We need a hand-guided gripper that takes one row of empty glass bottles off a pallet by the necks. It's for small bottlers and craft breweries who still lift them out a few at a time. We'd build about ten a year. Their fitters have spanners, hex keys and no machine shop, so they must be able to service it with that and catalogue spares.

The bottle is the 33 cl long-neck: 61 mm across, 222 mm high, 26 mm crown finish. Up to twenty stand touching in a row, with the next row right behind. Rated payload is 9 kg. The bottles are open and the hall is wet, so nothing may drip or rust onto them, and no metal may touch glass. EN 13155 applies: hold at least twice the load, on wet glass too, and make letting go take two deliberate actions. If the air fails, the row must stay up for five minutes. The customers' balancers end in a 70 x 7 snap hook with one 6 mm hose at 7 bar beside it, and no electricity. They follow the hand by themselves and need no signal. Keep the tool under 15 kg, and under 450 mm from the bottle mouths to the hook, because the halls are low. It should hang level front to back within 2 degrees, and survive somebody shoving one side of it with 150 N.

Aim for a build cost of about €4,000. We're an ordinary special-machinery firm: CNC mills and lathes, welding, saws, laser and press brake, a couple of printers, an assembly bench. Moulders, foundries, extruders, rubber firms and platers are a phone call away.

**Design reasoning**

**What the row asks for**

Twenty bottles at 61 mm make a row of 1,220 mm. At 9 kg each neck carries 0.45 kg, or 4.4 N, and must hold 8.8 N for the factor of two. The bead below the crown is about 27 mm across, so 34 mm is free between the beads of neighbouring rows. The hook carries tool and row, about 22.4 kg or 220 N.

**Getting hold of twenty necks**

1. *Two long jaws, not twenty heads.* A gripping head per neck needs twenty actuators and their hoses, and ties the tool to one pitch. Two jaws 1,280 mm long take any row up to 1,220 mm.

2. *Tongs, not slides.* Parallel guides put rails, which need cleaning and usually oil, above open bottles. I hang each jaw on two levers that turn on 8 mm pins at the beam's ends, in dry plastic bushes. The pivot lies 112 mm above the gripping line. Each jaw swings out nearly 5 degrees, which opens the sponge to about 40 mm, enough to pass the beads.

3. *Both jaws move.* A single moving jaw would drag the row sideways against a fixed one. At each end a bronze rocker has one pin in a slot of each lever. The pins sit 9 and 16 mm from its axis, nearly in the ratio of the slots' radii (31 and 56 mm), so the jaws open alike within 0.1 degree, plus the slots' play.

4. *Jaws from angle.* Stainless angle 40 x 30 x 3 has its 30 mm leg turned outward at the top, where it stiffens the jaw and passes 3 mm over the next row's mouths. Bare steel could touch glass when the tool comes down off centre, so back, lower edge and flange get a 0.3 mm polyamide coat, which leaves 2.7 mm over the mouths. I estimate that it still bows about 1.2 mm under the clamp load, to be tested.

**Enough grip, and only on sponge**

5. *Two 16 mm air cylinders.* The balancer brings air and no power, so an electric drive would need batteries. One ISO 6432 cylinder at each end stands between the two levers and closes them by extending, which uses the full piston: 0.6 MPa x 201 mm² = 121 N. Its arm about the pivot is 86 mm, so each jaw presses with 2 x 121 x 86 / 112 = 186 N, or about 167 N after 10% seal loss. It reaches the necks at 15 of its 20 mm stroke, which leaves 5 mm for worn sponge.

6. *The bead helps.* At a friction of 0.42, friction alone holds 2 x 0.42 x 167 / 88 = 1.6 times the row. So a sponge rib closes just under the beads, and a slipping bottle wedges its bead into it. The rib is 8 mm deep at its ends and 9.2 mm in the middle, to make up the jaws' bow. A 20 mm bore would press 1.56 times harder, but it would bow the jaws 1.9 mm and bring larger rod ends, eyes and pins. With 16 mm, as drawn, wet glass falls short of twice the load and bottles can drop, so the bore must become 20 mm and the rib 8 + 1.9 = 9.9 mm deep in the middle. That cylinder is 13 mm longer and its rod end 6 mm, 19 mm in all, so the levers must be redrawn round them with the same 86 mm arm, or the jaws can't open. The model that follows still has the 16 mm cylinders, and mustn't be released with them.

7. *A stop sets the depth.* Three acetal strips, 900 mm in all, lie under the centre frame and land on the mouths. A short stop in the middle would let a push on one grip tip the tool, and 0.24 degrees along the jaws brings a flange onto the next row. So the strips reach past the grips, which end 312 mm from the centre. Their screw heads are sunk 1.5 mm into the faces that land.

**A frame that fits a low hall**

8. *Post behind, box over the beam.* With the post in the middle, the box would hang out in front and tip the tool. I put the post 90 mm behind the beam's axis and the 135 mm high box in front of it, over the beam. The hoist ring sits 10 mm behind the jaws' middle, near the centre of gravity. From mouths to hook this takes 389 mm.

9. *Welded square tube.* At €4,000 a tool and ten a year, castings and special sections don't pay. The beam is 25 x 25 x 2 mm and the post 20 x 20 x 2 mm, both 304. Row and jaws, about 14.3 kg, put 70 N on each end of the beam, 0.5 m out: 35 N m. At the middle, where the tube hole leaves about 640 mm³, that is 55 MPa.

10. *The handles push on the post.* 150 N at 252 mm from the centre is 38 N m, or at most 52 MPa in the post (725 mm³); the hanging load, 220 N x 80 mm, adds 24 MPa. The thin box doesn't carry the push. A 5 mm aluminium chassis inside leads it to a plate welded to the post.

**Letting go only on purpose**

11. A green button closes the jaws. Two black buttons, 300 mm apart on the panel, must be pressed within 0.5 s to open them. The 5/2 valve stays where it was last put.

12. A check valve and a 0.1 litre reservoir keep up the pressure if the supply fails. A piloted check valve beside each cylinder traps its air if the line to that valve bursts.

13. Four 4 mm tubes run inside the beam, two to each end, and leave through grommets. The panel's tubes have slack, so the cover pulls out 100 mm with the air on, to set throttles and regulator.

**Making ten a year**

- Beam, post, arms and centre frame: sawn tube, TIG welded in a jig. The beam's ends and the post's top are reamed after welding, so that distortion doesn't move the seats.
- Levers, lugs, bracket plates, box, bleed covers, chassis and depth stops: laser-cut, folded where needed. Levers are reamed for their bushes.
- Jaws: sawn and drilled angle, sent out for the polyamide coat with the places of linings, foot blocks and bolt heads masked, then pressed straight to 0.5 mm at the bench before lining.
- Pins, axles, spacers, pad clamps, handles and post plug: turned bar. Rockers and foot blocks: sawn bar, drilled. Manifold: milled.
- Linings: laser-cut from one 6 mm polyurethane sponge sheet.
- Bought: cylinders, rod ends, valves, buttons, gauge, fittings, grips, hoist ring, shackle and fasteners.

**Assembly and service**

1. Weld the frame, ream the tube ends, passivate.
2. Fit depth stops, grommet and post plugs.
3. Fit chassis, handles and valves to the box base; bolt it to the post; add the reservoir.
4. Push the four tubes through while the beam's ends are open.
5. Pin the pivot pins in place; add rockers, short levers, long levers, then cylinders.
6. Line the jaws, bolt them on and brush air-drying vinyl over their screw heads.
7. Fit the cover's parts, pipe, test for leaks, close.
8. Fit the hoist ring, hang the tool, set pressure and throttles with the cover pulled out, test with 18 kg and with the air cut off.

Jaws, cylinders and levers come off with spanners and hex keys.

**Check against the brief**

- Row of twenty, 9 kg: the jaws are long enough; the hold is judged next.
- Twice the load: missed on wet glass. With straight jaws I estimate 1.8 times for the weakest bottle of a 9 kg row at a friction of 0.3, and 2.2 times at 0.42; with both jaws bowed outward by the 0.5 mm allowed, 1.6 and 2.0 times. A 20 mm bore should raise the lowest to 1.6 x 1.56 = 2.5. All are to be tested.
- Next row right behind: not shown, even with the tool level. The open jaws go down about 13.5 mm clear of its necks, but on the row their flanges lie just 2.7 mm over its mouths, so a tilt of 0.24 degrees along the jaws (2.7 mm in 640) brings them onto glass. Differences in bottle height use up the same 2.7 mm, so the buyer must give their tolerance, and the flanges must sit higher if it is more. With the 900 mm stop, a push on either grip should seat the tool flat along a full row. The mouths of a row of ten end 286 mm from the centre, short of the grips' outer ends, so a push there can still tip it; the buyer must name the shortest row, and the grips must end within it. The grips lie 27.5 mm behind the middle of the 20 mm wide stop, so a push straight down acts 17.5 mm behind its edge and tips the tool back unless the wrists hold it. The grips must move forward over the stop, and then be tested.
- Two actions to let go: met. The piloted check valves have single bleed buttons, for service only. One press there could drop bottles, so a steel cover is screwed over each. Nothing senses that the row has been set down, so both black buttons also release it in the air. This hazard stays open: our risk assessment must show that it is acceptable, or a valve that feels the row's weight must block them. A valve at the stop won't do, since the mouths can touch it in the air too.
- Five minutes without air: to be tested. A leak of 30 cm³ a minute takes 150 cm³ from 0.1 litre, which lowers 6 bar to about 4.5 and the grip by a quarter.
- No metal on glass: missed as drawn, at the jaws' screw heads. On the gripping faces, pad clamps lie 2 mm under the sponge. The jaws' lower edges, backs and flanges, which can touch glass if the tool comes down off centre, are coated, and their screw heads are to get vinyl, not in the model yet, that peels off for the hex key. The coats wear, so they need inspection with the linings.
- No drips or rust: met but for the gauge, whose chromed case and plated stirrup must become stainless, and the main valve's exhaust, which can drip water through the unsealed box and must be led clear. Bushes run dry, and frame, rod ends and hoist ring are stainless.
- Under 15 kg: about 13.4 kg estimated as drawn. The larger cylinders add perhaps 0.4 kg. That makes about 13.8 kg, to be weighed.
- Under 450 mm: met, 389 mm.
- Level within 2 degrees: about 1 degree estimated as drawn. The larger cylinders sit in front of the hook and shift the balance, so it must be worked out anew before release, the ring moved if need be, and tested with them.
- 150 N on one side: to be tested. The sums cover a push on a grip in the post only. The chassis, and the rockers and their axles, which take a push at a jaw's end, must be worked out first.
- 70 x 7 hook, 6 mm hose, 7 bar: met. The shackle, 13 mm wide inside, takes the 7 mm hook, and the tee takes 6 mm hose at up to 10 bar.
- Service with spanners, hex keys and catalogue spares: missed, since the sponge linings have to come from us, as do rockers, axles and pivot pins, and the last need a punch. Circlips would need pliers, so levers, rockers and cylinders are held by a screw and a washer on each pin's end. At the rockers only 5.5 mm is free beside the short lever, and washer and button head take 3.2 mm of it. May ready-lined jaws and these turning parts from us count as spares, and may the fitters be given a punch?
- €4,000: not costed, which must be done before release. Stock sections, folded sheet, catalogue pneumatics and no moulds or dies serve it.

The hold has two weak spots. If the tool is set down 2 degrees off level on a full wet row, I estimate that the worst bottle slips, so operators must seat the stop squarely. Care alone won't do: the 900 mm stop must prevent this, to be tested with a push on one grip. And the hold depends on jaws straight to 0.5 mm, which is handwork.

design.py (build123d, millimetres) builds the pieces and their assembly, and ends with product, the parts list, where each made piece names the folder of its shop programs. Its other words: bodies: what moves as one, the first standing still; joins: how the copies of a body hold; joints: a tree, each at 0 in the pose drawn; after: joints that move first; holds_by: the pair that keeps a setting, or hand, or load; loose: taken away before the rest moves; stops: copies that meet at the end of a range; loops: pins that close a linkage; cables: drawn only; order: each copy with the way it comes from, and how far; show: about six seconds of the product at work; stands: false if it is held, hung or bolted down; mounted: what a wall, door or bench holds; along: threaded on before the wire is fixed; part_of: the larger machine; carries: the load of its use; yearly: how many are made in a year; spec: the ratings, loads, sizes and flows of such a product; turn: leaves its place by turning; drives: what moves each axis; tools: tool points with their payload. Part 1 of 3:

FILE: design.py
"""Hand-guided pneumatic gripper for one row of glass bottles, rated 9 kg.

Two long angle jaws hang as a pair of tongs from the ends of a beam. At each end a small air
cylinder stands between the two levers and shuts the jaws as it extends, and a rocker makes both
levers move alike. A sponge rib on each jaw closes under the bottles' beads. The panel side is +y.
"""

import math

from build123d import *


# ---- Load
BOTTLES, BOTTLE_PITCH, ROW_X = 10, 61, 12
BOTTLE_D, BOTTLE_H, BOTTLE_WALL = 60.8, 222, 2.5
PAYLOAD_KG = 9

# ---- Welded frame
TUBE_WALL, TUBE_R = 2, 3
BEAM, BEAM_L, PIVOT_Z = 25, 990, 310
TUBE_EXIT_X = 460  # where the air tubes leave the beam
GROMMET_HOLE, FEED_HOLE = 14, 17  # for the two tubes of one end, and for all four under the box
GROMMET_WALL, GROMMET_RIM, GROMMET_LIP = 1.5, 1.5, 2.5
SPRING_PIN_D, BEAM_PIN_L, SPRING_PIN_IN = 4, 24, 7  # cross pins, and their distance from the beam's end
POST, POST_Y, POST_L = 20, -90, 200
POST_BOTTOM = PIVOT_Z - POST / 2
POST_TOP = POST_BOTTOM + POST_L
POST_PIN_IN = 10
VENT_D = 4
LUG_W, LUG_H, LUG_DEEP, LUG_T, LUG_BEND_R, LUG_CORNER_R = 50, 42, 36, 4, 5, 4
LUG_Y, LUG_TOP = 10, 518  # its front face and its top
HOOK_Y = -10  # above the centre of gravity
LUG_VENT_DOWN = 23
LOWER_ARM_L = -BEAM / 2 - POST_Y - POST / 2
UPPER_ARM_L = LUG_Y - LUG_T - POST_Y - POST / 2
CENTRE, CENTRE_W = 15, 900  # tube and width of the centre frame, which reaches past both grips
DEPTH_STOP_L, DEPTH_STOP_W, DEPTH_STOP_T, DEPTH_SCREW_X = 299, 20, 6, 100  # three strips land on the mouths; the shut jaws stay 7 clear of them
DEPTH_STOPS = [0, -300, 300]  # their middles
DEPTH_SCREWS = [x + way * DEPTH_SCREW_X for x in DEPTH_STOPS for way in (-1, 1)]
DEPTH_SCREW_SINK = 1.5  # the heads lie so far under its face, clear of the glass
RIVET_NUT_HOLE, RIVET_NUT_HEAD, RIVET_NUT_L, RIVET_NUT_THREAD = 6, 1, 10, 4.5  # M4
RIVET_NUT_ROOM = 10  # recess for its head, so that the strips lie flat on the tube
CENTRE_BOTTOM = BOTTLE_H + DEPTH_STOP_T
CENTRE_LEG_L = PIVOT_Z - BEAM / 2 - CENTRE_BOTTOM - CENTRE / 2  # along its axis
BEAM_SEAT, POST_SEAT = 22, 17  # reamed in the tubes' ends after welding, past the seam and the widest raw bore
PLUG_PLAY, SEAT_PAST = 0.06, 2
POST_PLUG_D, POST_PLUG_L, POST_PLUG_HEAD = POST_SEAT - PLUG_PLAY, 18, 12

# ---- Jaws
JAW_L, JAW_H, JAW_W = 1280, 40, 30
JAW_T = 3
JAW_Y, JAW_TOP = 20, 228  # inner face and top, shut on the necks; the flange passes 3 over the mouths of the next row, 2.7 with its coat
JAW_STRAIGHT = 0.5  # each angle is pressed straight to this over its length before it is lined
PAD_T, PAD_H = 6, 27  # pad, rib and skirt are cut from one sheet of sponge, and line the jaw's whole face
RIB_W, RIB_CROWN = 8, 1.2  # the rib closes under the bead; it is deeper in the middle by the jaw's bow under load
SKIRT_H = JAW_H - PAD_H - PAD_T
RIB_Z = JAW_TOP - PAD_H - PAD_T / 2
PAD_SCREW_X, PAD_SCREW_DOWN = JAW_L / 2 - 12, 10
PAD_CLAMP, PAD_CLAMP_T = 16, 1  # its flange is sunk in the pad's end, so that this can't peel; it and the screw stay clear of the glass
PAD_BOSS_D, PAD_BOSS_L, PAD_HOLE = 8, PAD_T / 2, 8.5  # the clamp's boss passes through the pad and seats on the jaw
FOOT_L, FOOT_H, FOOT_SCREW_PITCH, FOOT_TAP_DEPTH = 18, 15, 16, 9
FOOT_Y, FOOT_Z = JAW_Y + JAW_W / 2, JAW_TOP + FOOT_H / 2

# ---- Levers; their sketches have the pivot as origin, across and up
PLATE_T, LEVER_W, LEVER_FILLET = 5, 20, 3
APEX_ARM, APEX_ANGLE = 110, 39  # from the upright
HEEL_Z, TAIL_W, SOLE_W = -71, 16, 14
CYLINDER_FOOT = (103, -66)
SEAT_Y, SEAT_W, SEAT_TOP = CYLINDER_FOOT[0], 24, -22  # seat of the check valve
BUSH_BORE, BUSH_D, BUSH_L, BUSH_FLANGE_D, BUSH_FLANGE_T = 8, 10, 5.5, 15, 1
BUSH_MOUTH = BUSH_D + 0.6
PLUG_D, PLUG_L, COLLAR_D, COLLAR_T = BEAM_SEAT - PLUG_PLAY, 22, BEAM, 2
RUNNING_PLAY, END_PLAY, LEAD_IN = 0.04, 0.1, 0.5
PIVOT_END_PLAY = 0.6  # for the thickness of two plates and a washer as rolled
SHORT_LEVER_X = BEAM_L / 2 + COLLAR_T + BUSH_FLANGE_T  # inner faces
LONG_LEVER_X = SHORT_LEVER_X + PLATE_T + BUSH_FLANGE_T
REAR_FOOT_X = LONG_LEVER_X - FOOT_L / 2
FRONT_FOOT_X = SHORT_LEVER_X + PLATE_T + FOOT_L / 2
WASHER_T, HANDLE_WASHER_T = 1.6, 2
PIVOT_D, PIVOT_L = BUSH_BORE - RUNNING_PLAY, LONG_LEVER_X + PLATE_T + WASHER_T + PIVOT_END_PLAY - BEAM_L / 2
PIN_TAP_DEPTH, PIN_DRILL_DEPTH = 9, 11  # a screw and a washer on each pin's end hold what turns on it, so that no circlip pliers are needed
PIN_WASHER_T, EYE_WASHER_T = 1, 0.8

# ---- Cylinder, ISO 6432, and rod end, ISO 12240-4, M6
BORE, STROKE, BARREL_D, CAP_D, CAP_L, NOSE_D, NOSE_L = 16, 20, 17.3, 20, 12, 16, 17
ROD_D, ROD_OUT, ROD_THREAD, ROD_FLATS = 6, 22, 16, 5
EYE_W, EYE_R, EYE_BORE, EYE_BACK = 12, 8, 6, 60 + STROKE
FRONT_PORT, REAR_PORT = -CAP_L / 2, EYE_R - EYE_BACK + CAP_L / 2
ROD_END_H, ROD_END_D, ROD_END_W, BALL_D, BALL_W, ROD_END_THREAD, ROD_ENGAGED = 30, 18, 6.75, 12.7, 9, 12, 8
BALL_UP = ROD_OUT + ROD_THREAD - ROD_ENGAGED + ROD_END_H  # over the nose's shoulder, rod drawn in
PIN_HEX, PIN_HEX_L, PIN_STUD_L, PIN_THREAD_L, PIN_HOLE = 10, 5, 14, 10.5, 6.1  # cylinder pin
PIN_D, PIN_L = EYE_BORE - RUNNING_PLAY, PIN_HEX_L + EYE_W + END_PLAY
CYLINDER_X = SHORT_LEVER_X - PIN_HEX_L - EYE_W / 2
SPACER_D, SPACER_BORE, SPACER_L = 12, 6.4, LONG_LEVER_X - CYLINDER_X - BALL_W / 2


def leaning(radius, angle):
    """A point of the levers' sketch, by its angle from the upright."""
    return radius * math.sin(math.radians(angle)), radius * math.cos(math.radians(angle))


# ---- Rocker: it turns on a lug of the beam, with one pin in a slot of each lever, so that the jaws move equally and the row hangs plumb
ROCKER_AT, ROCKER_IN, ROCKER_OUT = 40, 9, 16  # its axis from the pivot; its pins from its axis, in the ratio of their radii
ROCKER_BAR, ROCKER_END, ROCKER_PIN_D = EYE_W, 6, 5
ROCKER_X = SHORT_LEVER_X - 17.5  # its inner face
ROCKER_PINS = [(-ROCKER_IN, 22), (ROCKER_OUT, 28)]  # place along the rocker and length, for the short and the long lever
ROCKER_AXIS = leaning(ROCKER_AT, APEX_ANGLE)
ROCKER_LUG_T, ROCKER_LUG_FOOT, ROCKER_LUG_HEEL, ROCKER_BOSS_R = 6, 18, 6, 9
ROCKER_LUG_X = ROCKER_X - PIN_HEX_L - ROCKER_LUG_T
ROCKER_BORE, AXLE_HEX, AXLE_STUD_L, AXLE_THREAD_L, AXLE_HOLE = 8, 13, 17, 13, 8.1  # its axle takes a side knock on the jaws
AXLE_D = ROCKER_BORE - RUNNING_PLAY
SLOT_W, SLOT_L, FINGER_W = ROCKER_PIN_D + 0.2, 4, 16
APEX = leaning(APEX_ARM, APEX_ANGLE)


def jaw_turns(rocker):
    """How far the front and the rear jaw open when the rocker turns by that angle."""
    sin, cos = math.sin(math.radians(rocker)), math.cos(math.radians(rocker))
    return [math.degrees(math.atan2(abs(place) * sin, ROCKER_AT + place * cos)) for place, _ in ROCKER_PINS]


def eye_to_eye(rocker):
    return math.dist(leaning(APEX_ARM, APEX_ANGLE + sum(jaw_turns(rocker))), CYLINDER_FOOT)


def rocker_turn(rod):
    """The rocker's angle with the cylinder's rod so far out."""
    low, high = -45, 45
    while high - low > 1e-6:
        middle = (low + high) / 2
        low, high = (middle, high) if eye_to_eye(middle) > EYE_BACK + BALL_UP + rod else (low, middle)
    return low


# ---- Travel and force. The cylinders' stroke ends both ways: the ribs stand 40 apart when open and 15 when shut; the rod ends trim it
EYE_TO_EYE = eye_to_eye(0)
ROD_AT = EYE_TO_EYE - EYE_BACK - BALL_UP  # how far the rod is out on the necks
(FRONT_OPEN, REAR_OPEN), (FRONT_SHUT, REAR_SHUT) = jaw_turns(rocker_turn(0)), jaw_turns(rocker_turn(STROKE))
BAR, SEAL_LOSS = 6, 0.1  # in the cylinders
PUSH = BAR / 10 * math.pi * BORE**2 / 4
NET_PUSH = (1 - SEAL_LOSS) * PUSH
CYLINDER_ARM = (CYLINDER_FOOT[0] * APEX[1] - CYLINDER_FOOT[1] * APEX[0]) / EYE_TO_EYE
GRIP_FORCE = 2 * PUSH * CYLINDER_ARM / (PIVOT_Z - RIB_Z)  # of each jaw, 186 N; 177 N with friction and the weights

# ---- Piloted check valve
CHECK_L, CHECK_W, CHECK_H, CHECK_PORT = 25, 22, 24, 6
CHECK_SCREWS = [(-7, 8), (7, -8)]
CHECK_UP = SEAT_TOP - CHECK_H / 2
CHECK_HOLES = [(SEAT_Y + dy, CHECK_UP + dz) for dy, dz in CHECK_SCREWS]
COLLET_D, COLLET_OUT, COLLET_IN = 8, 7, 6
BLEED_COVER_T, BLEED_COVER_ROOM, BLEED_COVER_IN = 1, 2.5, 8  # it stands 1 clear of the bleed button, and ends so far past its axis

# ---- Control box; its places are (x, z) from the middle of the rear wall
BOX_W, BOX_H, BOX_DEEP = 360, 135, 95
SHEET_T, SHEET_R = 1.5, 1.5
BRACKET_W, BRACKET_PITCH, CORNER_R = 70, 50, 5
BOX_Y, BOX_Z = POST_Y + POST / 2 + PLATE_T, 404.5
BRACKET_SCREWS = [(sx * BRACKET_PITCH / 2, sz * BRACKET_PITCH / 2) for sx in (-1, 1) for sz in (-1, 1)]
COVER_PLAY, RELIEF = 0.3, 1
COVER_W = BOX_W - 2 * (SHEET_T + COVER_PLAY)
COVER_FLANGE_W = COVER_W - 2 * (SHEET_T + SHEET_R + RELIEF)
COVER_BACK = SHEET_T + 2 * COVER_PLAY  # where its flanges end
TAB_H, TAB_FROM, TAB_TO = 22, 4, 89
COVER_SCREWS = [(y, sz * (BOX_H / 2 - 13)) for y in (17, 78) for sz in (-1, 1)]  # (y, z) in each end wall
CLINCH_HOLE, COVER_SCREW_HOLE = 6.4, 6
TONGUE_W, TONGUE_Y = 26, -BOX_Y  # of the base: it holds the tubes' grommet, and the cover slides off past it
TONGUE_SLOT, TONGUE_RELIEF = TONGUE_W + 1, (TONGUE_W + 2 * SHEET_T, 4)
BUTTON_X, BUTTON_HOLE = 150, 22.5  # panel hole for 22 mm buttons, IEC 60947-5-1
CLOSE_BUTTON, OPEN_BUTTONS = (BUTTON_X, 26.5), [(-BUTTON_X, -14.5), (BUTTON_X, -14.5)]
BUTTONS = [CLOSE_BUTTON, *OPEN_BUTTONS]
BEZEL_D, BEZEL_H, BUTTON_D, BUTTON_TRAVEL, LEGEND_T = 29.5, 11, 22.5, 4, 1
BUTTON_SIDE_PORT, BUTTON_REAR_PORT = (15, 32), 49  # out from its axis, and behind the panel's front
GAUGE, GAUGE_HOLE, GAUGE_BEZEL_D, GAUGE_D, GAUGE_DEEP = (-96, 30.5), 40, 44, 39, 24
STIRRUP_BACK, STIRRUP_NUT_T, GAUGE_STUD_END = 26.5, 3, 39  # behind the panel's front
GAUGE_FITTING_L, GAUGE_SOCKET, GAUGE_SEAL_T = 27, 9, 1.5  # the stud's end seals on a washer in the socket, EN 837-1
LABEL, LABEL_W, LABEL_H, LABEL_T = (40, -33), 98, 42, 0.3
HANDLE_D, HANDLE_L, HANDLE_Y, HANDLE_ROOM = 25, 132, BOX_DEEP / 2, 27
HANDLE_PILOT_D, HANDLE_PILOT_L, HANDLE_HOLE, HANDLE_TAP_DEPTH, HANDLE_DRILL_DEPTH = 14, 4.5, 14.5, 22, 27
GRIP_D, GRIP_BORE, GRIP_L, GRIP_END = 31, 24.2, 120, 2
GRIP_BAND, GRIP_RECESS = 8, 0.4  # a smooth band at each end of its matt middle
INLET, INLET_HOLE, INLET_ROOM = (-48, 37.5), 10, 22

# ---- Chassis in the box, and the valves on its deck
CHASSIS_W, CHASSIS_DEEP, CHASSIS_ARM, CHASSIS_R = COVER_W, 80, 84, 7
DECK_W, DECK_H = 320, 126
VALVE_T, PORT_H = 21, 10  # thickness of the valves, and height of their ports over the deck
DECK_Y = BOX_Y + SHEET_T + PLATE_T
MANIFOLD_L, MANIFOLD_H, MANIFOLD_T, MANIFOLD = 85, 32, 20, (92.5, -44.5)
MANIFOLD_SCREWS = [(126, MANIFOLD[1] + dz) for dz in (-11, 11)]
MAIN_VALVE, MAIN_L, MAIN_H, MAIN_OUTLET, MAIN_EXHAUST = (88, CLOSE_BUTTON[1]), 64, 27, 10, 18
MAIN_SCREWS = [(-25, 8), (25, -8)]
MANIFOLD_PORTS = [MAIN_VALVE[0] + dx for dx in (-18, 0, 18)]
GALLERY_D, GALLERY_L, PORT_TAP_DEPTH, MOUNT_TAP_DEPTH, MOUNT_DRILL_DEPTH = 6, 58, 5.5, 11, 14
REGULATOR, REGULATOR_L, REGULATOR_H = (GAUGE[0], MANIFOLD[1]), 36, 30
BONNET_H, KNOB_STEM = 16, 8
REGULATOR_SCREWS = [(-13, 10), (13, -10)]
AND_VALVE, AND_L, AND_H, AND_PITCH = (0, 48), 44, 26, 12
AND_SCREWS = [(-18, 9), (18, -9)]
RESERVOIR, RESERVOIR_D, RESERVOIR_WALL, RESERVOIR_UP = (0, 0), 40, 1.2, 24  # its foot's place, and its axis over the deck
RESERVOIR_FROM, RESERVOIR_TO, RESERVOIR_BOSS = -64, 32, 6  # 0.1 litre
RESERVOIR_FOOT_L, RESERVOIR_FOOT_H = 24, 62
RESERVOIR_SCREWS = [(0, side * 26) for side in (-1, 1)]
VALVE_SCREWS = [(x + dx, z + dz) for (x, z), holes in ((MAIN_VALVE, MAIN_SCREWS), (REGULATOR, REGULATOR_SCREWS), (AND_VALVE, AND_SCREWS), (RESERVOIR, RESERVOIR_SCREWS)) for dx, dz in holes]

# ---- Threads and push-in fittings
CLEARANCE = {3: 3.4, 4: 4.5, 5: 5.5, 6: 6.6, 8: 9}
PITCH = {3: 0.5, 4: 0.7, 5: 0.8, 6: 1, 8: 1.25}
TAP_DRILL = {3: 2.5, 4: 3.3, 5: 4.2, 6: 5, 8: 6.8}
G18, G18_PITCH, G18_DRILL, G18_TAP_DEPTH, G18_DRILL_DEPTH = 9.73, 0.907, 8.8, 8, 11  # G1/8, ISO 228
COUNTERSINK_M4 = 9 + 2 * DEPTH_SCREW_SINK  # ISO 10642, sunk
SMALL = dict(tube=4, d=5, pitch=0.8, thread=4, hex=10, elbow_hex=8, hex_h=4, body=9.8, elbow_body=10.5, h=14.5, axis=12, reach=18.5, collar=2.2, insert=15, bore=2.5, orifice=2.5)
LARGE = dict(tube=6, d=G18, pitch=G18_PITCH, thread=6, hex=13, elbow_hex=13, hex_h=5, body=11.8, elbow_body=12.8, h=16.5, axis=14, reach=21, collar=2.5, insert=17, bore=4.5, orifice=4.2)
NON_RETURN = {**LARGE, "h": 27}  # the inlet's check valve is a long straight fitting
TEE_STEM, Y_L, Y_PORT = 11, 28, 5
INLET_TEE_L = 38
REAR_ELBOW_DIP = 45  # it points outward, and so far down
SMALL_BEND_R, LARGE_BEND_R = 13, 19  # of the 4 and the 6 mm tubes
SLACK_FRONT, SLACK_REAR, SLACK_TOP = 14, -46, 58  # y and z up to which the panel's tubes loop, so that the cover pulls out 100 with the air on

# ---- Suspension
RING_WIRE, RING_FOOT, RING_TOP_R, RING_UP = 11, 16, 11, 57
TRUNNION_D, TRUNNION_UP, SWIVEL_H = 7, 10.5, 15
SHACKLE_WIRE, SHACKLE_W, SHACKLE_L = 6, 13, 30
SHACKLE_OVER = SHACKLE_W + 2 * SHACKLE_WIRE + 1  # over its eyes
SHACKLE_PIN_L = SHACKLE_OVER + 9
HOOK_L, HOOK_WIRE, HOOK_WIDE, HOOK_EYE, HOOK_LOW, HOOK_TIP = 70, 7, 35, 10, 11.3, 38.5  # DIN 5299 C 70 x 7
HOOK_SMALL_R, HOOK_BIG_R = (HOOK_EYE + HOOK_WIRE) / 2, (HOOK_WIDE - HOOK_WIRE) / 2
HOOK_HIGH = HOOK_L - 1.5 * HOOK_WIRE - HOOK_BIG_R
HOOK_LEAN = math.degrees(math.atan2(HOOK_BIG_R - HOOK_SMALL_R, HOOK_HIGH - HOOK_EYE / 2))
SHACKLE_Z = LUG_TOP + RING_UP + RING_TOP_R - (RING_WIRE + SHACKLE_WIRE) / 2  # its pin
HOOK_BIG_Z = SHACKLE_Z + SHACKLE_WIRE / 2 + SHACKLE_L + HOOK_BIG_R - HOOK_WIRE / 2
HOOK_SMALL_Z = HOOK_BIG_Z + math.hypot(HOOK_BIG_R - HOOK_SMALL_R, HOOK_HIGH - HOOK_EYE / 2)
ROPE_EYE_R, ROPE_EYE_WIRE, WEIGHT_D, WEIGHT_UP, WEIGHT_H, BUFFER_H, BUFFER_DISC_T = 10, 6, 36, 18, 54, 68, 8
ROPE_EYE_Z = HOOK_SMALL_Z + HOOK_EYE / 2 + ROPE_EYE_R - ROPE_EYE_WIRE / 2
ROPE_END_Z = ROPE_EYE_Z + WEIGHT_UP + WEIGHT_H + BUFFER_H + BUFFER_DISC_T
ROPE_D, ROPE_TOP = 4, 1020  # rope and hose run on to the balancer
TAG_L, TAG_W, TAG_RING_R, TAG_RING_WIRE, TAG_AT, TAG_LEAN = 80, 20, 8, 1.2, 50, 18

UP, DOWN = (Align.CENTER, Align.CENTER, Align.MIN), (Align.CENTER, Align.CENTER, Align.MAX)
X, Y, Z = Vector(1, 0, 0), Vector(0, 1, 0), Vector(0, 0, 1)
SIDES = (-1, 1)


def at(origin, z_dir=Z, x_dir=None):
    """The place whose z axis points along z_dir."""
    return Location(Plane(origin, x_dir=x_dir or (Y if abs(Vector(z_dir).X) > 0.9 else X), z_dir=z_dir))


def tube_section(side):
    with BuildSketch() as section:
        RectangleRounded(side, side, TUBE_R)
        RectangleRounded(side - 2 * TUBE_WALL, side - 2 * TUBE_WALL, TUBE_R - TUBE_WALL, mode=Mode.SUBTRACT)
    return section.sketch


def bar_between(a, b, width):
    """A flat bar with round ends, from centre to centre."""
    with BuildSketch() as bar:
        with Locations(((a[0] + b[0]) / 2, (a[1] + b[1]) / 2)):
            SlotCenterToCenter(math.dist(a, b), width, rotation=math.degrees(math.atan2(b[1] - a[1], b[0] - a[0])))
    return bar.sketch


def corners(outline):
    """The vertices of a sketch at which two straight edges meet."""
    ends = [edge @ t for edge in outline.edges().filter_by(GeomType.LINE) for t in (0, 1)]
    return [vertex for vertex in outline.vertices() if sum((end - Vector(vertex)).length < 1e-4 for end in ends) == 2]


# ================================================================ Frame


def make_beam():
    with BuildPart() as beam:
        with BuildSketch(Plane.YZ):
            add(tube_section(BEAM))
        extrude(amount=BEAM_L / 2, both=True)
        with Locations((0, 0, BEAM / 2)):
            Hole(FEED_HOLE / 2, 2 * TUBE_WALL)
        with Locations(*[at((side * TUBE_EXIT_X, BEAM / 2, 0), Y) for side in SIDES]):
            Hole(GROMMET_HOLE / 2, 2 * TUBE_WALL)
        with Locations(*[at((side * BEAM_L / 2, 0, 0), side * X) for side in SIDES]):
            Hole(BEAM_SEAT / 2, PLUG_L + SEAT_PAST)  # H7
        with Locations(*[at((side * (BEAM_L / 2 - SPRING_PIN_IN), 0, 0), Y) for side in SIDES]):
            Hole(SPRING_PIN_D / 2)
    return beam.part


def make_post():
    with BuildPart() as post:
        with BuildSketch():
            add(tube_section(POST))
        extrude(amount=POST_L)
        with Locations((0, 0, POST_L)):
            Hole(POST_SEAT / 2, POST_PLUG_L + SEAT_PAST)  # H7
        with Locations(at((0, 0, POST_L - POST_PIN_IN), X)):
            Hole(SPRING_PIN_D / 2)
    return post.part


def make_lower_arm():
    with BuildPart() as arm:
        with BuildSketch():
            add(tube_section(POST))
        extrude(amount=LOWER_ARM_L)
        with Locations(at((0, POST / 2, LOWER_ARM_L / 2), Y)):
            Hole(VENT_D / 2, 2 * TUBE_WALL)  # vent for welding, underneath
    return arm.part


def make_upper_arm():
    with BuildPart() as arm:
        with BuildSketch():
            add(tube_section(POST))
        extrude(amount=UPPER_ARM_L)
    return arm.part


def make_lug():
    """Origin: the middle of the edge where its front and top would meet."""
    with BuildPart() as lug:
        with BuildSketch(Plane.YZ) as side:
            Polygon((0, 0), (-LUG_DEEP, 0), (-LUG_DEEP, -LUG_T), (-LUG_T, -LUG_T), (-LUG_T, -LUG_H), (0, -LUG_H), align=None)
            fillet(side.vertices().sort_by_distance((-LUG_T, -LUG_T))[0], LUG_BEND_R)
            fillet(side.vertices().sort_by_distance((0, 0))[0], LUG_BEND_R + LUG_T)
        extrude(amount=LUG_W / 2, both=True)
        fillet(lug.edges().filter_by(Axis.Z).group_by(Axis.Y)[0] + lug.edges().filter_by(Axis.Y).group_by(Axis.Z)[0], LUG_CORNER_R)
        with Locations((0, HOOK_Y - LUG_Y, 0)):
            Hole(CLEARANCE[8] / 2)
        with Locations(at((0, 0, -LUG_VENT_DOWN), Y)):
            Hole(VENT_D / 2)  # vents the upper arm
    return lug.part


def make_centre_leg():
    """Origin: where its axis meets the mitre."""
    with BuildPart() as leg:
        with BuildSketch(Plane.XY.offset(-CENTRE)):
            add(tube_section(CENTRE))
        extrude(amount=CENTRE_LEG_L + CENTRE)
        split(bisect_by=Plane((0, 0, 0), z_dir=X + Z))
    return leg.part


def make_centre_bar():
    with BuildPart() as bar:
        with BuildSketch(Plane.YZ):
            add(tube_section(CENTRE))
        extrude(amount=CENTRE_W / 2 + 1, both=True)
        for side in SIDES:
            split(bisect_by=Plane((side * (CENTRE_W - CENTRE) / 2, 0, 0), z_dir=-side * X - Z))
        with Locations(*[(x, 0, -CENTRE / 2) for x in DEPTH_SCREWS]):
            Hole(RIVET_NUT_HOLE / 2, 2 * TUBE_WALL)  # they also vent it for welding
    return bar.part


def make_rocker_lug():
    """Stands on the beam near its end; its sketch has the levers' origin"""
    flanks = [Vector(ROCKER_AXIS) + leaning(ROCKER_BOSS_R - 1, APEX_ANGLE + 90 * way) for way in (1, -1)]
    with BuildPart() as lug:
        with BuildSketch():
            Polygon((-ROCKER_LUG_FOOT / 2, BEAM / 2), (ROCKER_LUG_FOOT / 2, BEAM / 2), *flanks, (-ROCKER_LUG_FOOT / 2, BEAM / 2 + ROCKER_LUG_HEEL), align=None)
            with Locations(ROCKER_AXIS):
                Circle(ROCKER_BOSS_R)
        extrude(amount=ROCKER_LUG_T)
        with Locations(ROCKER_AXIS):
            Hole(AXLE_HOLE / 2)
    return lug.part


def make_post_plug():
    """Carries the hose connector; its tapped hole is blind, so no air enters the post."""
    with BuildPart() as plug:
        Cylinder(POST / 2, POST_PLUG_HEAD, align=UP)
        Cylinder(POST_PLUG_D / 2, POST_PLUG_L, align=DOWN)
        chamfer(plug.edges().group_by(Axis.Z)[0] + plug.edges().group_by(Axis.Z)[-1], LEAD_IN)
        with Locations((0, 0, POST_PLUG_HEAD)):
            CounterBoreHole(G18_DRILL / 2, G18 / 2, G18_TAP_DEPTH, G18_DRILL_DEPTH)  # G1/8
        with Locations(at((0, 0, -POST_PIN_IN), X)):
            Hole(SPRING_PIN_D / 2)
    return plug.part


def make_depth_stop():
    """z = 0 is the face that lands on the bottles."""
    with BuildPart() as stop:
        with BuildSketch():
            RectangleRounded(DEPTH_STOP_L, DEPTH_STOP_W, CORNER_R)
        extrude(amount=DEPTH_STOP_T)
        with Locations(*[at((side * DEPTH_SCREW_X, 0, 0), -Z) for side in SIDES]):
            CounterSinkHole(CLEARANCE[4] / 2, COUNTERSINK_M4 / 2, counter_sink_angle=90)
        with Locations(*[(side * DEPTH_SCREW_X, 0, DEPTH_STOP_T) for side in SIDES]):
            Hole(RIVET_NUT_ROOM / 2, RIVET_NUT_HEAD)
    return stop.part


# ================================================================ Tongs


def make_pivot_pin():
    """z = 0 bears on the beam's end; the plug lies in its reamed seat."""
    with BuildPart() as pin:
        Cylinder(PLUG_D / 2, PLUG_L, align=DOWN)
        Cylinder(COLLAR_D / 2, COLLAR_T, align=UP)
        Cylinder(PIVOT_D / 2, PIVOT_L, align=UP)
        chamfer(pin.edges().group_by(Axis.Z)[0] + pin.edges().group_by(Axis.Z)[-1], LEAD_IN)
        with Locations((0, 0, PIVOT_L)):
            CounterBoreHole(TAP_DRILL[4] / 2, 4 / 2, PIN_TAP_DEPTH, PIN_DRILL_DEPTH)  # M4
        with Locations(at((0, 0, -SPRING_PIN_IN), X)):
            Hole(SPRING_PIN_D / 2)
    return pin.part


def foot_holes(side):
    return [(side * FOOT_Y + dy, FOOT_Z - PIVOT_Z) for dy in (-FOOT_SCREW_PITCH / 2, FOOT_SCREW_PITCH / 2)]


def rocker_slot(radius):
    """The slot for one of the rocker's pins, along the long lever's upper arm"""
    return bar_between(leaning(radius - SLOT_L / 2, APEX_ANGLE), leaning(radius + SLOT_L / 2, APEX_ANGLE), SLOT_W)


def make_long_lever():
    """Carries the rear jaw below the pivot and the rod end above it."""
    with BuildPart() as lever:
        with BuildSketch() as outline:
            add(bar_between((0, 0), APEX, LEVER_W))
            add(bar_between((0, 0), (-FOOT_Y, HEEL_Z), LEVER_W))
            add(bar_between(*foot_holes(-1), SOLE_W))
            fillet(corners(outline), LEVER_FILLET)
            add(rocker_slot(ROCKER_AT + ROCKER_OUT), mode=Mode.SUBTRACT)
        extrude(amount=PLATE_T)
        with Locations(at((0, 0, PLATE_T)), at((0, 0, 0), -Z)):
            CounterSinkHole(BUSH_D / 2, BUSH_MOUTH / 2, counter_sink_angle=90)  # H7
        with Locations(APEX):
            Hole(PIN_HOLE / 2)
        with Locations(*foot_holes(-1)):
            Hole(CLEARANCE[5] / 2)
    return lever.part


def make_short_lever():
    """Carries the front jaw, the cylinder's rear eye and the check valve."""
    with BuildPart() as lever:
        with BuildSketch() as outline:
            add(bar_between((0, 0), (FOOT_Y, HEEL_Z), LEVER_W))
            add(bar_between((0, 0), leaning(ROCKER_AT - ROCKER_IN + SLOT_L / 2, APEX_ANGLE), FINGER_W))  # reaches to the rocker
            add(bar_between(*foot_holes(1), SOLE_W))
            with Locations((FOOT_Y, CYLINDER_FOOT[1])):
                Rectangle(SEAT_Y - FOOT_Y, TAIL_W, align=(Align.MIN, Align.CENTER))
            with Locations((SEAT_Y, SEAT_TOP)):
                Rectangle(SEAT_W, SEAT_TOP - CYLINDER_FOOT[1] + TAIL_W / 2, align=(Align.CENTER, Align.MAX))
            fillet(corners(outline), LEVER_FILLET)
            add(rocker_slot(ROCKER_AT - ROCKER_IN), mode=Mode.SUBTRACT)
        extrude(amount=PLATE_T)
        with Locations(at((0, 0, PLATE_T)), at((0, 0, 0), -Z)):
            CounterSinkHole(BUSH_D / 2, BUSH_MOUTH / 2, counter_sink_angle=90)  # H7
        with Locations(CYLINDER_FOOT):
            Hole(PIN_HOLE / 2)
        with Locations(*foot_holes(1)):
            Hole(CLEARANCE[5] / 2)
        with Locations(*CHECK_HOLES):
            Hole(3 / 2)  # M3
    return lever.part


def make_rocker():
    """Origin: its axis, on its inner face; +x points away from the levers' pivot"""
    with BuildPart() as rocker:
        with Locations((-ROCKER_IN - ROCKER_END, 0, 0)):
            Box(ROCKER_IN + ROCKER_OUT + 2 * ROCKER_END, ROCKER_BAR, ROCKER_BAR, align=(Align.MIN, Align.CENTER, Align.MIN))
        Hole(ROCKER_BORE / 2)  # H7
        with Locations(*[(place, 0) for place, _ in ROCKER_PINS]):
            Hole(ROCKER_PIN_D / 2)  # reamed under size, for the pins' press fit
    return rocker.part


def make_foot_block():
    """Its +x face bears on the lever."""
    with BuildPart() as block:
        Box(FOOT_L, JAW_W, FOOT_H)
        Hole(CLEARANCE[6] / 2)
        with Locations(*[at((FOOT_L / 2, side * FOOT_SCREW_PITCH / 2, 0), X) for side in SIDES]):
            CounterBoreHole(TAP_DRILL[5] / 2, 5 / 2, FOOT_TAP_DEPTH)  # M5
    return block.part


def jaw(bolt_x):
    """An angle with its heel on the x axis: the flange that is bolted lies along +y, the face that grips along +z."""
    with BuildPart() as angle:
        with BuildSketch(Plane.YZ):
            Polygon((0, 0), (JAW_W, 0), (JAW_W, JAW_T), (JAW_T, JAW_T), (JAW_T, JAW_H), (0, JAW_H), align=None)
        extrude(amount=JAW_L / 2, both=True)
        with Locations(*[(side * bolt_x, JAW_W / 2, 0) for side in SIDES]):
            Hole(CLEARANCE[6] / 2)
        with Locations(*[at((side * PAD_SCREW_X, 0, PAD_SCREW_DOWN), Y) for side in SIDES]):
            Hole(CLEARANCE[4] / 2)
    return angle.part


def make_rear_jaw():
    return jaw(REAR_FOOT_X)


def make_front_jaw():
    return jaw(FRONT_FOOT_X)


def make_pad():
    """Firm closed-cell polyurethane sponge, 250 kPa at a quarter of its thickness. z = 0 is bonded to the jaw, y = 0 is its top edge."""
    with BuildPart() as pad:
        Box(JAW_L, PAD_H, PAD_T, align=(Align.CENTER, Align.MIN, Align.MIN))
        with Locations(*[(side * PAD_SCREW_X, PAD_SCREW_DOWN) for side in SIDES]):
            Hole(PAD_HOLE / 2)
    return pad.part


def make_pad_rib():
    """Of the pad's sponge, set on edge: y = 0 is bonded to the jaw, and the crowned edge meets the necks."""
    with BuildPart() as rib:
        with BuildSketch():
            with BuildLine():
                Polyline((-JAW_L / 2, RIB_W), (-JAW_L / 2, 0), (JAW_L / 2, 0), (JAW_L / 2, RIB_W))
                ThreePointArc((JAW_L / 2, RIB_W), (0, RIB_W + RIB_CROWN), (-JAW_L / 2, RIB_W))
            make_face()
        extrude(amount=PAD_T)
    return rib.part


def make_pad_skirt():
    """Of the pad's sponge; it lies under the rib and keeps it from folding down."""
    with BuildPart() as skirt:
        Box(JAW_L, SKIRT_H, PAD_T, align=(Align.CENTER, Align.MIN, Align.MIN))
    return skirt.part


def make_pad_clamp():
    """A flanged nut; z = 0 seats on the jaw."""
    with BuildPart() as clamp:
        with BuildSketch(Plane.XY.offset(PAD_BOSS_L)):
            RegularPolygon(PAD_CLAMP / 2, 6, major_radius=False)
        extrude(amount=PAD_CLAMP_T)
        Cylinder(PAD_BOSS_D / 2, PAD_BOSS_L, align=UP)
        chamfer(clamp.edges().group_by(Axis.Z)[0], LEAD_IN)
        Hole(4 / 2)  # M4
    return clamp.part


def stud_pin(flats, journal_d, thread, stud_l, end_thread):
    """A journal with a tapped end on a hexagon collar. z = 0 bears on the lever or lug; the stud points to -z."""
    with BuildPart() as pin:
        with BuildSketch():
            RegularPolygon(flats / 2, 6, major_radius=False)
        extrude(amount=PIN_HEX_L)
        Cylinder(thread / 2, stud_l, align=DOWN)
        Cylinder(journal_d / 2, PIN_L, align=UP)
        chamfer(pin.edges().group_by(Axis.Z)[0] + pin.edges().group_by(Axis.Z)[-1], LEAD_IN)
        with Locations((0, 0, PIN_L)):
            CounterBoreHole(TAP_DRILL[end_thread] / 2, end_thread / 2, PIN_TAP_DEPTH, PIN_DRILL_DEPTH)
    return pin.part


def make_cylinder_pin():
    """Carries a cylinder's eye; M6, with M3 in its end."""
    return stud_pin(PIN_HEX, PIN_D, 6, PIN_STUD_L, 3)


def make_rocker_axle():
    """Carries a rocker; M8, with M4 in its end."""
    return stud_pin(AXLE_HEX, AXLE_D, 8, AXLE_STUD_L, 4)


def make_bleed_cover():
    """Folded over the check valve's bleed button, since one press there would let bottles go.
    Origin: the valve's middle. With its four holes it fits either end"""
    side, front = CHECK_L / 2, CHECK_W / 2 + BLEED_COVER_ROOM
    with BuildPart() as cover:
        with BuildSketch() as fold:
            Polygon((side, -CHECK_W / 2), (side + BLEED_COVER_T, -CHECK_W / 2), (side + BLEED_COVER_T, front + BLEED_COVER_T),
                    (-BLEED_COVER_IN, front + BLEED_COVER_T), (-BLEED_COVER_IN, front), (side, front), align=None)
            fillet(fold.vertices().sort_by_distance((side, front))[0], BLEED_COVER_T)
            fillet(fold.vertices().sort_by_distance((side + BLEED_COVER_T, front + BLEED_COVER_T))[0], 2 * BLEED_COVER_T)
        extrude(amount=CHECK_H / 2, both=True)
        with Locations(*[at((side, y, way * z), X) for y, z in CHECK_SCREWS for way in SIDES]):
            Hole(CLEARANCE[3] / 2)
    return cover.part


def make_spacer():
    with BuildPart() as ring:
        Cylinder(SPACER_D / 2, SPACER_L, align=UP)
        chamfer(ring.edges().filter_by(GeomType.CIRCLE), LEAD_IN)
        Hole(SPACER_BORE / 2)
    return ring.part


# ================================================================ Control box


def through_wall(places, y=0):
    """Places (x, z) on a wall that faces +y."""
    return [at((x, y, z), Y) for x, z in places]


def channel(width, depth, thickness=SHEET_T, radius=SHEET_R):
    """A folded U that stands on the x axis, open toward +y."""
    with BuildSketch() as section:
        Rectangle(width, depth, align=(Align.CENTER, Align.MIN))
        fillet(section.vertices().group_by(Axis.Y)[0], radius + thickness)
        with Locations((0, thickness + depth)):
            RectangleRounded(width - 2 * thickness, 2 * depth, radius, mode=Mode.SUBTRACT)
    return section.sketch


def make_box_base():
    """Rear wall, both ends, and a tongue in the floor. Origin: the middle of the rear face."""
    with BuildPart() as base:
        with BuildSketch():
            add(channel(BOX_W, BOX_DEEP))
        extrude(amount=BOX_H / 2, both=True)
        with Locations((0, 0, -BOX_H / 2)):
            Box(TONGUE_RELIEF[0], 2 * SHEET_T, 2 * TONGUE_RELIEF[1], mode=Mode.SUBTRACT)
        with BuildSketch(Plane.YZ.shift_origin((0, 0, -BOX_H / 2))) as fold:
            Polygon((0, 0), (TONGUE_Y, 0), (TONGUE_Y, SHEET_T), (SHEET_T, SHEET_T), (SHEET_T, TONGUE_RELIEF[1]), (0, TONGUE_RELIEF[1]), align=None)
            fillet(fold.vertices().sort_by_distance((SHEET_T, SHEET_T))[0], SHEET_R)
            fillet(fold.vertices().sort_by_distance((0, 0))[0], SHEET_R + SHEET_T)
        extrude(amount=TONGUE_W / 2, both=True)
        with Locations((0, TONGUE_Y, -BOX_H / 2)):
            Cylinder(TONGUE_W / 2, SHEET_T, align=UP)
            Hole(FEED_HOLE / 2)
        for places, d in ((BRACKET_SCREWS, CLEARANCE[6]), (MANIFOLD_SCREWS, CLEARANCE[5]), ([INLET], INLET_HOLE)):
            with Locations(*through_wall(places)):
                Hole(d / 2)
        for places, d in ((COVER_SCREWS, COVER_SCREW_HOLE), ([(HANDLE_Y, 0)], HANDLE_ROOM)):
            with Locations(*[at((0, y, z), X) for y, z in places]):
                Hole(d / 2)
    return base.part


def make_box_cover():
    """Panel, top and floor, with four tabs that lie inside the base's ends. Origin: as the base's."""
    bend = SHEET_T + SHEET_R
    with BuildPart() as cover:
        with BuildSketch(Plane((0, BOX_DEEP, 0), x_dir=Z, z_dir=X)):
            add(channel(BOX_H, BOX_DEEP - COVER_BACK))
        extrude(amount=COVER_FLANGE_W / 2, both=True)
        with Locations((0, BOX_DEEP - SHEET_T / 2, 0)):
            Box(COVER_W, SHEET_T, BOX_H - 2 * (bend + RELIEF))
        with BuildSketch(*[Plane((0, (TAB_FROM + TAB_TO) / 2, side * BOX_H / 2), x_dir=X, z_dir=side * Y) for side in SIDES]):
            add(channel(COVER_W, TAB_H))
        extrude(amount=(TAB_TO - TAB_FROM) / 2, both=True)
        for places, d in ((BUTTONS, BUTTON_HOLE), ([GAUGE], GAUGE_HOLE)):
            with Locations(*through_wall(places)):
                Hole(d / 2)
        with Locations(*[at((0, y, z), X) for y, z in COVER_SCREWS]):
            Hole(CLINCH_HOLE / 2)
        with BuildSketch(Plane.XY.offset(-BOX_H / 2)):
            add(bar_between((0, 0), (0, TONGUE_Y), TONGUE_SLOT))
        extrude(amount=SHEET_T, mode=Mode.SUBTRACT)
    return cover.part


def make_bracket_plate():
    """One lies on each side of the post; they stay elastic at 2 N m on the four bolts, over the lock nuts' own drag.
    The front one is welded along both corners of the post, so that a hand on one grip can't turn the box"""
    with BuildPart() as plate:
        with BuildSketch():
            RectangleRounded(BRACKET_W, BRACKET_W, CORNER_R)
            with Locations(*BRACKET_SCREWS):
                Circle(CLEARANCE[6] / 2, mode=Mode.SUBTRACT)
        extrude(amount=PLATE_T)
    return plate.part


def make_chassis():
    """Carries the valves, and leads the handles' forces to the post. Origin: the middle of the rear face."""
    with BuildPart() as chassis:
        with BuildSketch():
            add(channel(CHASSIS_W, CHASSIS_DEEP, PLATE_T, CHASSIS_R))
        extrude(amount=CHASSIS_ARM / 2, both=True)
        fillet(chassis.edges().filter_by(Axis.X).group_by(Axis.Y)[-1], CORNER_R)
        with BuildSketch(Plane.XZ) as deck:
            Rectangle(DECK_W, DECK_H)
            Rectangle(CHASSIS_W - 2 * (PLATE_T + CHASSIS_R), CHASSIS_ARM)
            fillet(deck.vertices().filter_by_position(Axis.X, -DECK_W / 2, DECK_W / 2), CORNER_R)
        extrude(amount=-PLATE_T)
        for places, d in ((BRACKET_SCREWS, CLEARANCE[6]), (MANIFOLD_SCREWS, CLEARANCE[5]), ([INLET], INLET_ROOM), (VALVE_SCREWS, 3)):
            with Locations(*through_wall(places)):
                Hole(d / 2)
        with Locations(at((0, HANDLE_Y - SHEET_T, 0), X)):
            Hole(HANDLE_HOLE / 2)
    return chassis.part


def make_handle():
    """z = 0 bears on the chassis, inside the box's end."""
    with BuildPart() as handle:
        Cylinder(HANDLE_D / 2, HANDLE_L, align=UP)
        Cylinder(HANDLE_PILOT_D / 2, HANDLE_PILOT_L, align=DOWN)
        chamfer(handle.edges().group_by(Axis.Z)[0] + handle.edges().group_by(Axis.Z)[-1], LEAD_IN)
        with Locations(at((0, 0, -HANDLE_PILOT_L), -Z)):
            CounterBoreHole(TAP_DRILL[8] / 2, 8 / 2, HANDLE_TAP_DEPTH, HANDLE_DRILL_DEPTH)  # M8
    return handle.part


def make_manifold():
    """Shares the regulated air among the main valve, the two open buttons and the reservoir. y = 0 lies on the deck."""
    with BuildPart() as block:
        Box(MANIFOLD_L, MANIFOLD_T, MANIFOLD_H, align=(Align.CENTER, Align.MIN, Align.CENTER))
        with Locations(at((-MANIFOLD_L / 2, PORT_H, 0), -X)):
            CounterBoreHole(G18_DRILL / 2, G18 / 2, G18_TAP_DEPTH, G18_DRILL_DEPTH)  # G1/8
            Hole(GALLERY_D / 2, GALLERY_L)
        with Locations(*through_wall([(x - MANIFOLD[0], 0) for x in MANIFOLD_PORTS], MANIFOLD_T)):
            CounterBoreHole(TAP_DRILL[5] / 2, 5 / 2, PORT_TAP_DEPTH, MANIFOLD_T - PORT_H)  # M5
        with Locations((MAIN_VALVE[0] - MANIFOLD[0], PORT_H, MANIFOLD_H / 2)):
            CounterBoreHole(TAP_DRILL[5] / 2, 5 / 2, PORT_TAP_DEPTH, MANIFOLD_H / 2)  # M5
        with Locations(*[at((x - MANIFOLD[0], 0, z - MANIFOLD[1]), -Y) for x, z in MANIFOLD_SCREWS]):
            CounterBoreHole(TAP_DRILL[5] / 2, 5 / 2, MOUNT_TAP_DEPTH, MOUNT_DRILL_DEPTH)  # M5
    return block.part


# ================================================================ Bought: fasteners

KEY = {3: 2.5, 4: 3, 5: 4, 6: 5}
CAP_HEAD = {3: 5.5, 5: 8.5, 6: 10}
BUTTON_HEAD = {4: (7.6, 2.2, 2.5), 5: (9.5, 2.75, 3), 6: (10.5, 3.3, 4)}
LOCK_NUT = {6: (10, 5.2, 7), 8: (13, 6.8, 9.2)}


def shank(d, length):
    with BuildPart() as rod:
        Cylinder(d / 2, length, align=DOWN)
        chamfer(rod.edges().group_by(Axis.Z)[0], 0.12 * d)
    return rod.part


def hexagon(flats, height):
    with BuildPart() as prism:
        with BuildSketch():
            RegularPolygon(flats / 2, 6, major_radius=False)
        extrude(amount=height)
    return prism.part


def cap_screw(d, length):
    with BuildPart() as screw:
        Cylinder(CAP_HEAD[d] / 2, d, align=UP)
        chamfer(screw.edges().group_by(Axis.Z)[-1], d / 10)
        with Locations((0, 0, 0.45 * d)):
            add(hexagon(KEY[d], d), mode=Mode.SUBTRACT)
        add(shank(d, length))
    return screw.part


def button_screw(d, length):
    head, high, key = BUTTON_HEAD[d]
    with BuildPart() as screw:
        with BuildSketch(Plane.XZ):
            with BuildLine():
                Polyline((0.65 * key, high), (0, high), (0, 0), (head / 2, 0), (head / 2, 0.15 * high))
                RadiusArc((head / 2, 0.15 * high), (0.65 * key, high), -0.6 * head)
            make_face()
        revolve(axis=Axis.Z)
        with Locations((0, 0, 0.4 * high)):
            add(hexagon(key, high), mode=Mode.SUBTRACT)
        add(shank(d, length))
    return screw.part


def make_countersunk_screw():
    with BuildPart() as screw:
        Cone(2, 4.48, 2.48, align=DOWN)
        add(shank(4, 16))
        with Locations((0, 0, -1.8)):
            add(hexagon(2.5, 2), mode=Mode.SUBTRACT)
    return screw.part


def make_handle_bolt():
    with BuildPart() as bolt:
        add(hexagon(13, 5.3))
        add(shank(8, 20))
    return bolt.part


def lock_nut(d):
    flats, body, high = LOCK_NUT[d]
    with BuildPart() as nut:
        add(hexagon(flats, body))
        Cylinder(0.47 * flats, high, align=UP)
        fillet(nut.edges().group_by(Axis.Z)[-1], 0.8)
        Hole(d / 2)
    return nut.part


def make_rod_nut():
    with BuildPart() as nut:
        add(hexagon(10, 3))
        Hole(ROD_D / 2)
    return nut.part


def washer(bore, outside, thickness):
    with BuildPart() as ring:
        Cylinder(outside / 2, thickness, align=UP)
        Hole(bore / 2)
    return ring.part


def make_clinch_nut():
    with BuildPart() as nut:
        Cylinder(8.7 / 2, 2, align=UP)
        Cylinder(CLINCH_HOLE / 2, 0.9, align=DOWN)
        Hole(5 / 2)
    return nut.part


def make_rivet_nut():
    """z = 0 seats on the tube; it is drawn without the collar that setting folds behind the wall"""
    with BuildPart() as nut:
        Cylinder(9 / 2, RIVET_NUT_HEAD, align=UP)
        Cylinder(RIVET_NUT_HOLE / 2, RIVET_NUT_L, align=DOWN)
        chamfer(nut.edges().group_by(Axis.Z)[0], 0.4)
        with Locations((0, 0, RIVET_NUT_HEAD)):
            CounterBoreHole(4 / 2, 4.7 / 2, RIVET_NUT_HEAD + RIVET_NUT_L - RIVET_NUT_THREAD)
    return nut.part


def spring_pin(length):
    wall = 0.8
    with BuildPart() as pin:
        Cylinder(SPRING_PIN_D / 2, length, align=DOWN)
        chamfer(pin.edges().filter_by(GeomType.CIRCLE), 0.75, wall / 2)
        Hole(SPRING_PIN_D / 2 - wall)
        Box(0.48, SPRING_PIN_D, length, align=(Align.CENTER, Align.MAX, Align.MAX), mode=Mode.SUBTRACT)
    return pin.part


def dowel(length):
    with BuildPart() as pin:
        Cylinder(ROCKER_PIN_D / 2, length, align=UP)
        chamfer(pin.edges().filter_by(GeomType.CIRCLE), LEAD_IN)
    return pin.part


def make_bush():
    with BuildPart() as bush:
        Cylinder(BUSH_D / 2, BUSH_L - BUSH_FLANGE_T, align=DOWN)
        chamfer(bush.edges().group_by(Axis.Z)[0], LEAD_IN)
        Cylinder(BUSH_FLANGE_D / 2, BUSH_FLANGE_T, align=UP)
        Hole(BUSH_BORE / 2)
    return bush.part


def grommet(hole, panel):
    bore = hole / 2 - GROMMET_WALL
    with BuildPart() as ring:
        with Locations((0, 0, GROMMET_LIP / 2), (0, 0, -panel - GROMMET_LIP / 2)):
            Cylinder(hole / 2 + GROMMET_RIM, GROMMET_LIP)
        fillet(ring.edges().filter_by(GeomType.CIRCLE), 0.4 * GROMMET_LIP)
        Cylinder(hole / 2, panel, align=DOWN)
        Hole(bore)
        fillet(ring.edges().filter_by(GeomType.CIRCLE).filter_by(lambda edge: abs(edge.radius - bore) < 0.01), 0.2 * GROMMET_LIP)
    return ring.part


def make_tube_plug():
    inside = POST - 2 * TUBE_WALL
    with BuildPart() as plug:
        with BuildSketch():
            RectangleRounded(POST, POST, TUBE_R)
        extrude(amount=3)
        fillet(plug.faces().sort_by(Axis.Z)[-1].edges(), 1.2)
        Box(inside - 2.4, inside - 2.4, 11, align=DOWN)
        with BuildSketch(*[Plane.XY.offset(-2.4 * k) for k in (1, 2, 3, 4)]):
            RectangleRounded(inside + 0.5, inside + 0.5, TUBE_R - TUBE_WALL + 0.25)  # ribs, which bend over in the tube
        extrude(amount=0.9)
        Box(inside - 4.8, inside - 4.8, 11, align=DOWN, mode=Mode.SUBTRACT)
    return plug.part


def make_grip():
    """z = 0 is the handle's end."""
    with BuildPart() as grip:
        with Locations((0, 0, GRIP_END)):
            Cylinder(GRIP_D / 2, GRIP_L, align=DOWN)
        fillet(grip.edges().group_by(Axis.Z)[-1], 3)
        fillet(grip.edges().group_by(Axis.Z)[0], 1.5)
        with BuildSketch(Plane.XY.offset(GRIP_END - GRIP_BAND)):
            Circle(GRIP_D)
            Circle(GRIP_D / 2 - GRIP_RECESS, mode=Mode.SUBTRACT)
        extrude(amount=2 * GRIP_BAND - GRIP_L, mode=Mode.SUBTRACT)
        Cylinder(GRIP_BORE / 2, GRIP_L, align=DOWN, mode=Mode.SUBTRACT)  # stretches over the handle
    return grip.part

# ================================================================ Bought: cylinder and rod end


def make_cylinder_barrel():
    """z = 0 is the shoulder behind the nose; the ports face +y."""
    end = EYE_R - EYE_BACK
    with BuildPart() as barrel:
        with Locations((0, 0, FRONT_PORT), (0, 0, REAR_PORT)):
            Cylinder(CAP_D / 2, CAP_L)
        chamfer(barrel.edges().filter_by(GeomType.CIRCLE), 0.5)
        Cylinder(BARREL_D / 2, -end, align=DOWN)
        Cylinder(NOSE_D / 2, NOSE_L, align=UP)
        chamfer(barrel.edges().group_by(Axis.Z)[-1], 0.9)
        with Locations((0, 0, end)):
            Box(EYE_W, 2 * EYE_R, EYE_R, align=DOWN)
        with Locations(at((0, 0, -EYE_BACK), X)):
            Cylinder(EYE_R, EYE_W)
            Hole(EYE_BORE / 2)
        with Locations((0, 0, end / 2)):
            Cylinder(BORE / 2, -end - 2 * CAP_L, mode=Mode.SUBTRACT)
        with Locations((0, 0, NOSE_L)):
            Hole(ROD_D / 2 + 0.05, NOSE_L + CAP_L)
        for port, way in ((FRONT_PORT, -Z), (REAR_PORT, Z)):
            with Locations(at((0, CAP_D / 2, port), Y)):
                Hole(5 / 2, 5)  # M5
            with Locations(at((0, 5.5, port), way)):
                Cylinder(1, CAP_L / 2, align=UP, mode=Mode.SUBTRACT)  # passage to the chamber
    return barrel.part


def make_cylinder_rod():
    low = EYE_R - EYE_BACK + CAP_L
    with BuildPart() as rod:
        with Locations((0, 0, low)):
            Cylinder(BORE / 2 - 0.05, -CAP_L - STROKE - low, align=UP)  # piston
            Cylinder(ROD_D / 2, ROD_OUT + ROD_THREAD - low, align=UP)
        chamfer(rod.edges().group_by(Axis.Z)[-1], 0.6)
        with Locations(*[(side * ROD_FLATS, 0, ROD_OUT) for side in SIDES]):
            Box(ROD_FLATS, ROD_D, 4.5, align=DOWN, mode=Mode.SUBTRACT)  # spanner flats
    return rod.part


def make_rod_end():
    """Origin: the ball's centre; its bore runs along y."""
    with BuildPart() as body:
        with Locations(at((0, 0, 0), Y)):
            Cylinder(ROD_END_D / 2, ROD_END_W)
        fillet(body.edges().filter_by(GeomType.CIRCLE), 0.15 * ROD_END_W)
        with Locations((0, 0, -ROD_END_H)):
            Cylinder(5, ROD_END_H - (BALL_D + ROD_END_D) / 4, align=UP)
            add(hexagon(11, 5))
            Cylinder(ROD_D / 2, ROD_END_THREAD, align=UP, mode=Mode.SUBTRACT)
        with Locations(*[at((0, side * ROD_END_W / 2, 0), Y) for side in SIDES]):
            Cylinder(0.35 * BALL_D + 0.15 * ROD_END_D, 0.1 * ROD_END_W, mode=Mode.SUBTRACT)  # the race lies below the eye's faces
        Sphere(BALL_D / 2 + 0.03, mode=Mode.SUBTRACT)
    return body.part


def make_rod_end_ball():
    with BuildPart() as ball:
        Sphere(BALL_D / 2)
        Box(BALL_D, BALL_W, BALL_D, mode=Mode.INTERSECT)
        with Locations(at((0, 0, 0), Y)):
            Hole(EYE_BORE / 2)
    return ball.part


# ================================================================ Bought: fittings and valves


def socket(size):
    """The room for a collar and its tube, under z = 0."""
    with BuildPart() as room:
        Cylinder(size["tube"] / 2 + 0.1, size["insert"] - size["collar"], align=DOWN)
        Cylinder(size["tube"] / 2 + 1, 6, align=DOWN)
    return room.part


def stud(size):
    with BuildPart() as thread:
        Cylinder(size["d"] / 2, size["thread"], align=DOWN)
        chamfer(thread.edges().group_by(Axis.Z)[0], 0.6 * size["pitch"])
    return thread.part


def straight_end(size):
    """Where the tube enters a straight fitting."""
    return Pos(0, 0, size["h"] + size["collar"])


def elbow_end(size, way=X):
    return at(size["axis"] * Z + size["reach"] * way, way)


def collar(size, end=Location()):
    """The release collar, with its outer face at that end."""
    with BuildPart() as ring:
        with Locations(end):
            Cylinder(size["tube"] / 2 + 2, size["collar"] - 1.1, align=DOWN)
            chamfer(ring.edges().group_by(Axis(Plane(end).origin, Plane(end).z_dir))[-1], 0.3)
            Cylinder(size["tube"] / 2 + 0.95, 4.5 + size["collar"], align=DOWN)
            Hole(size["tube"] / 2 + 0.1)
    return ring.part


def straight_fitting(size):
    with BuildPart() as body:
        Cylinder(size["body"] / 2, size["h"], align=UP)
        chamfer(body.edges().group_by(Axis.Z)[-1], 0.6)
        add(hexagon(size["hex"], size["hex_h"]))
        add(stud(size))
        Hole(size["bore"] / 2)
        with Locations((0, 0, size["h"])):
            add(socket(size), mode=Mode.SUBTRACT)
    return body.part


def elbow_stud(size):
    with BuildPart() as foot:
        add(hexagon(size["elbow_hex"], size["hex_h"]))
        add(stud(size))
        Cylinder(size["orifice"] / 2 + 1, size["hex_h"] + 4, align=UP)  # the body swivels on this
        Hole(size["orifice"] / 2)
    return foot.part


def elbow_body(size):
    radius, leg, bore = size["elbow_body"] / 2, size["reach"] - size["collar"], size["orifice"] / 2
    with BuildPart() as body:
        with Locations((0, 0, size["hex_h"] + 0.1)):
            Cylinder(radius, size["axis"] - size["hex_h"] - 0.1, align=UP)
        with Locations(Location((0, 0, size["axis"]), (0, 90, 0))):
            Cylinder(radius, leg, align=UP)
            Sphere(radius)
        chamfer(body.faces().sort_by(Axis.X)[-1].edges(), 0.6)
        with Locations((0, 0, size["hex_h"])):
            Cylinder(bore + 1.05, 4.1, align=UP, mode=Mode.SUBTRACT)
            Cylinder(bore, size["axis"] - size["hex_h"], align=UP, mode=Mode.SUBTRACT)
        with Locations(Location((0, 0, size["axis"]), (0, 90, 0))):
            Cylinder(bore, size["reach"], align=UP, mode=Mode.SUBTRACT)
            with Locations((0, 0, leg)):
                add(socket(size), mode=Mode.SUBTRACT)
    return body.part


def make_hose_tee_body():
    radius, leg, bore = LARGE["elbow_body"] / 2, LARGE["reach"] - LARGE["collar"], LARGE["orifice"] / 2
    with BuildPart() as body:
        with Locations((0, 0, LARGE["hex_h"] + 0.1)):
            Cylinder(radius - 0.5, LARGE["axis"] - LARGE["hex_h"], align=UP)
        with Locations(at((0, 0, LARGE["axis"]), X)):
            Cylinder(radius, 2 * leg)
            Hole(bore)
        with Locations(*[at(LARGE["axis"] * Z + side * leg * X, side * X) for side in SIDES]):
            add(socket(LARGE), mode=Mode.SUBTRACT)
        Cylinder(bore - 0.1, LARGE["axis"], align=UP, mode=Mode.SUBTRACT)
        Cylinder(bore + 1.05, LARGE["hex_h"] + 4.1, align=UP, mode=Mode.SUBTRACT)
    return body.part
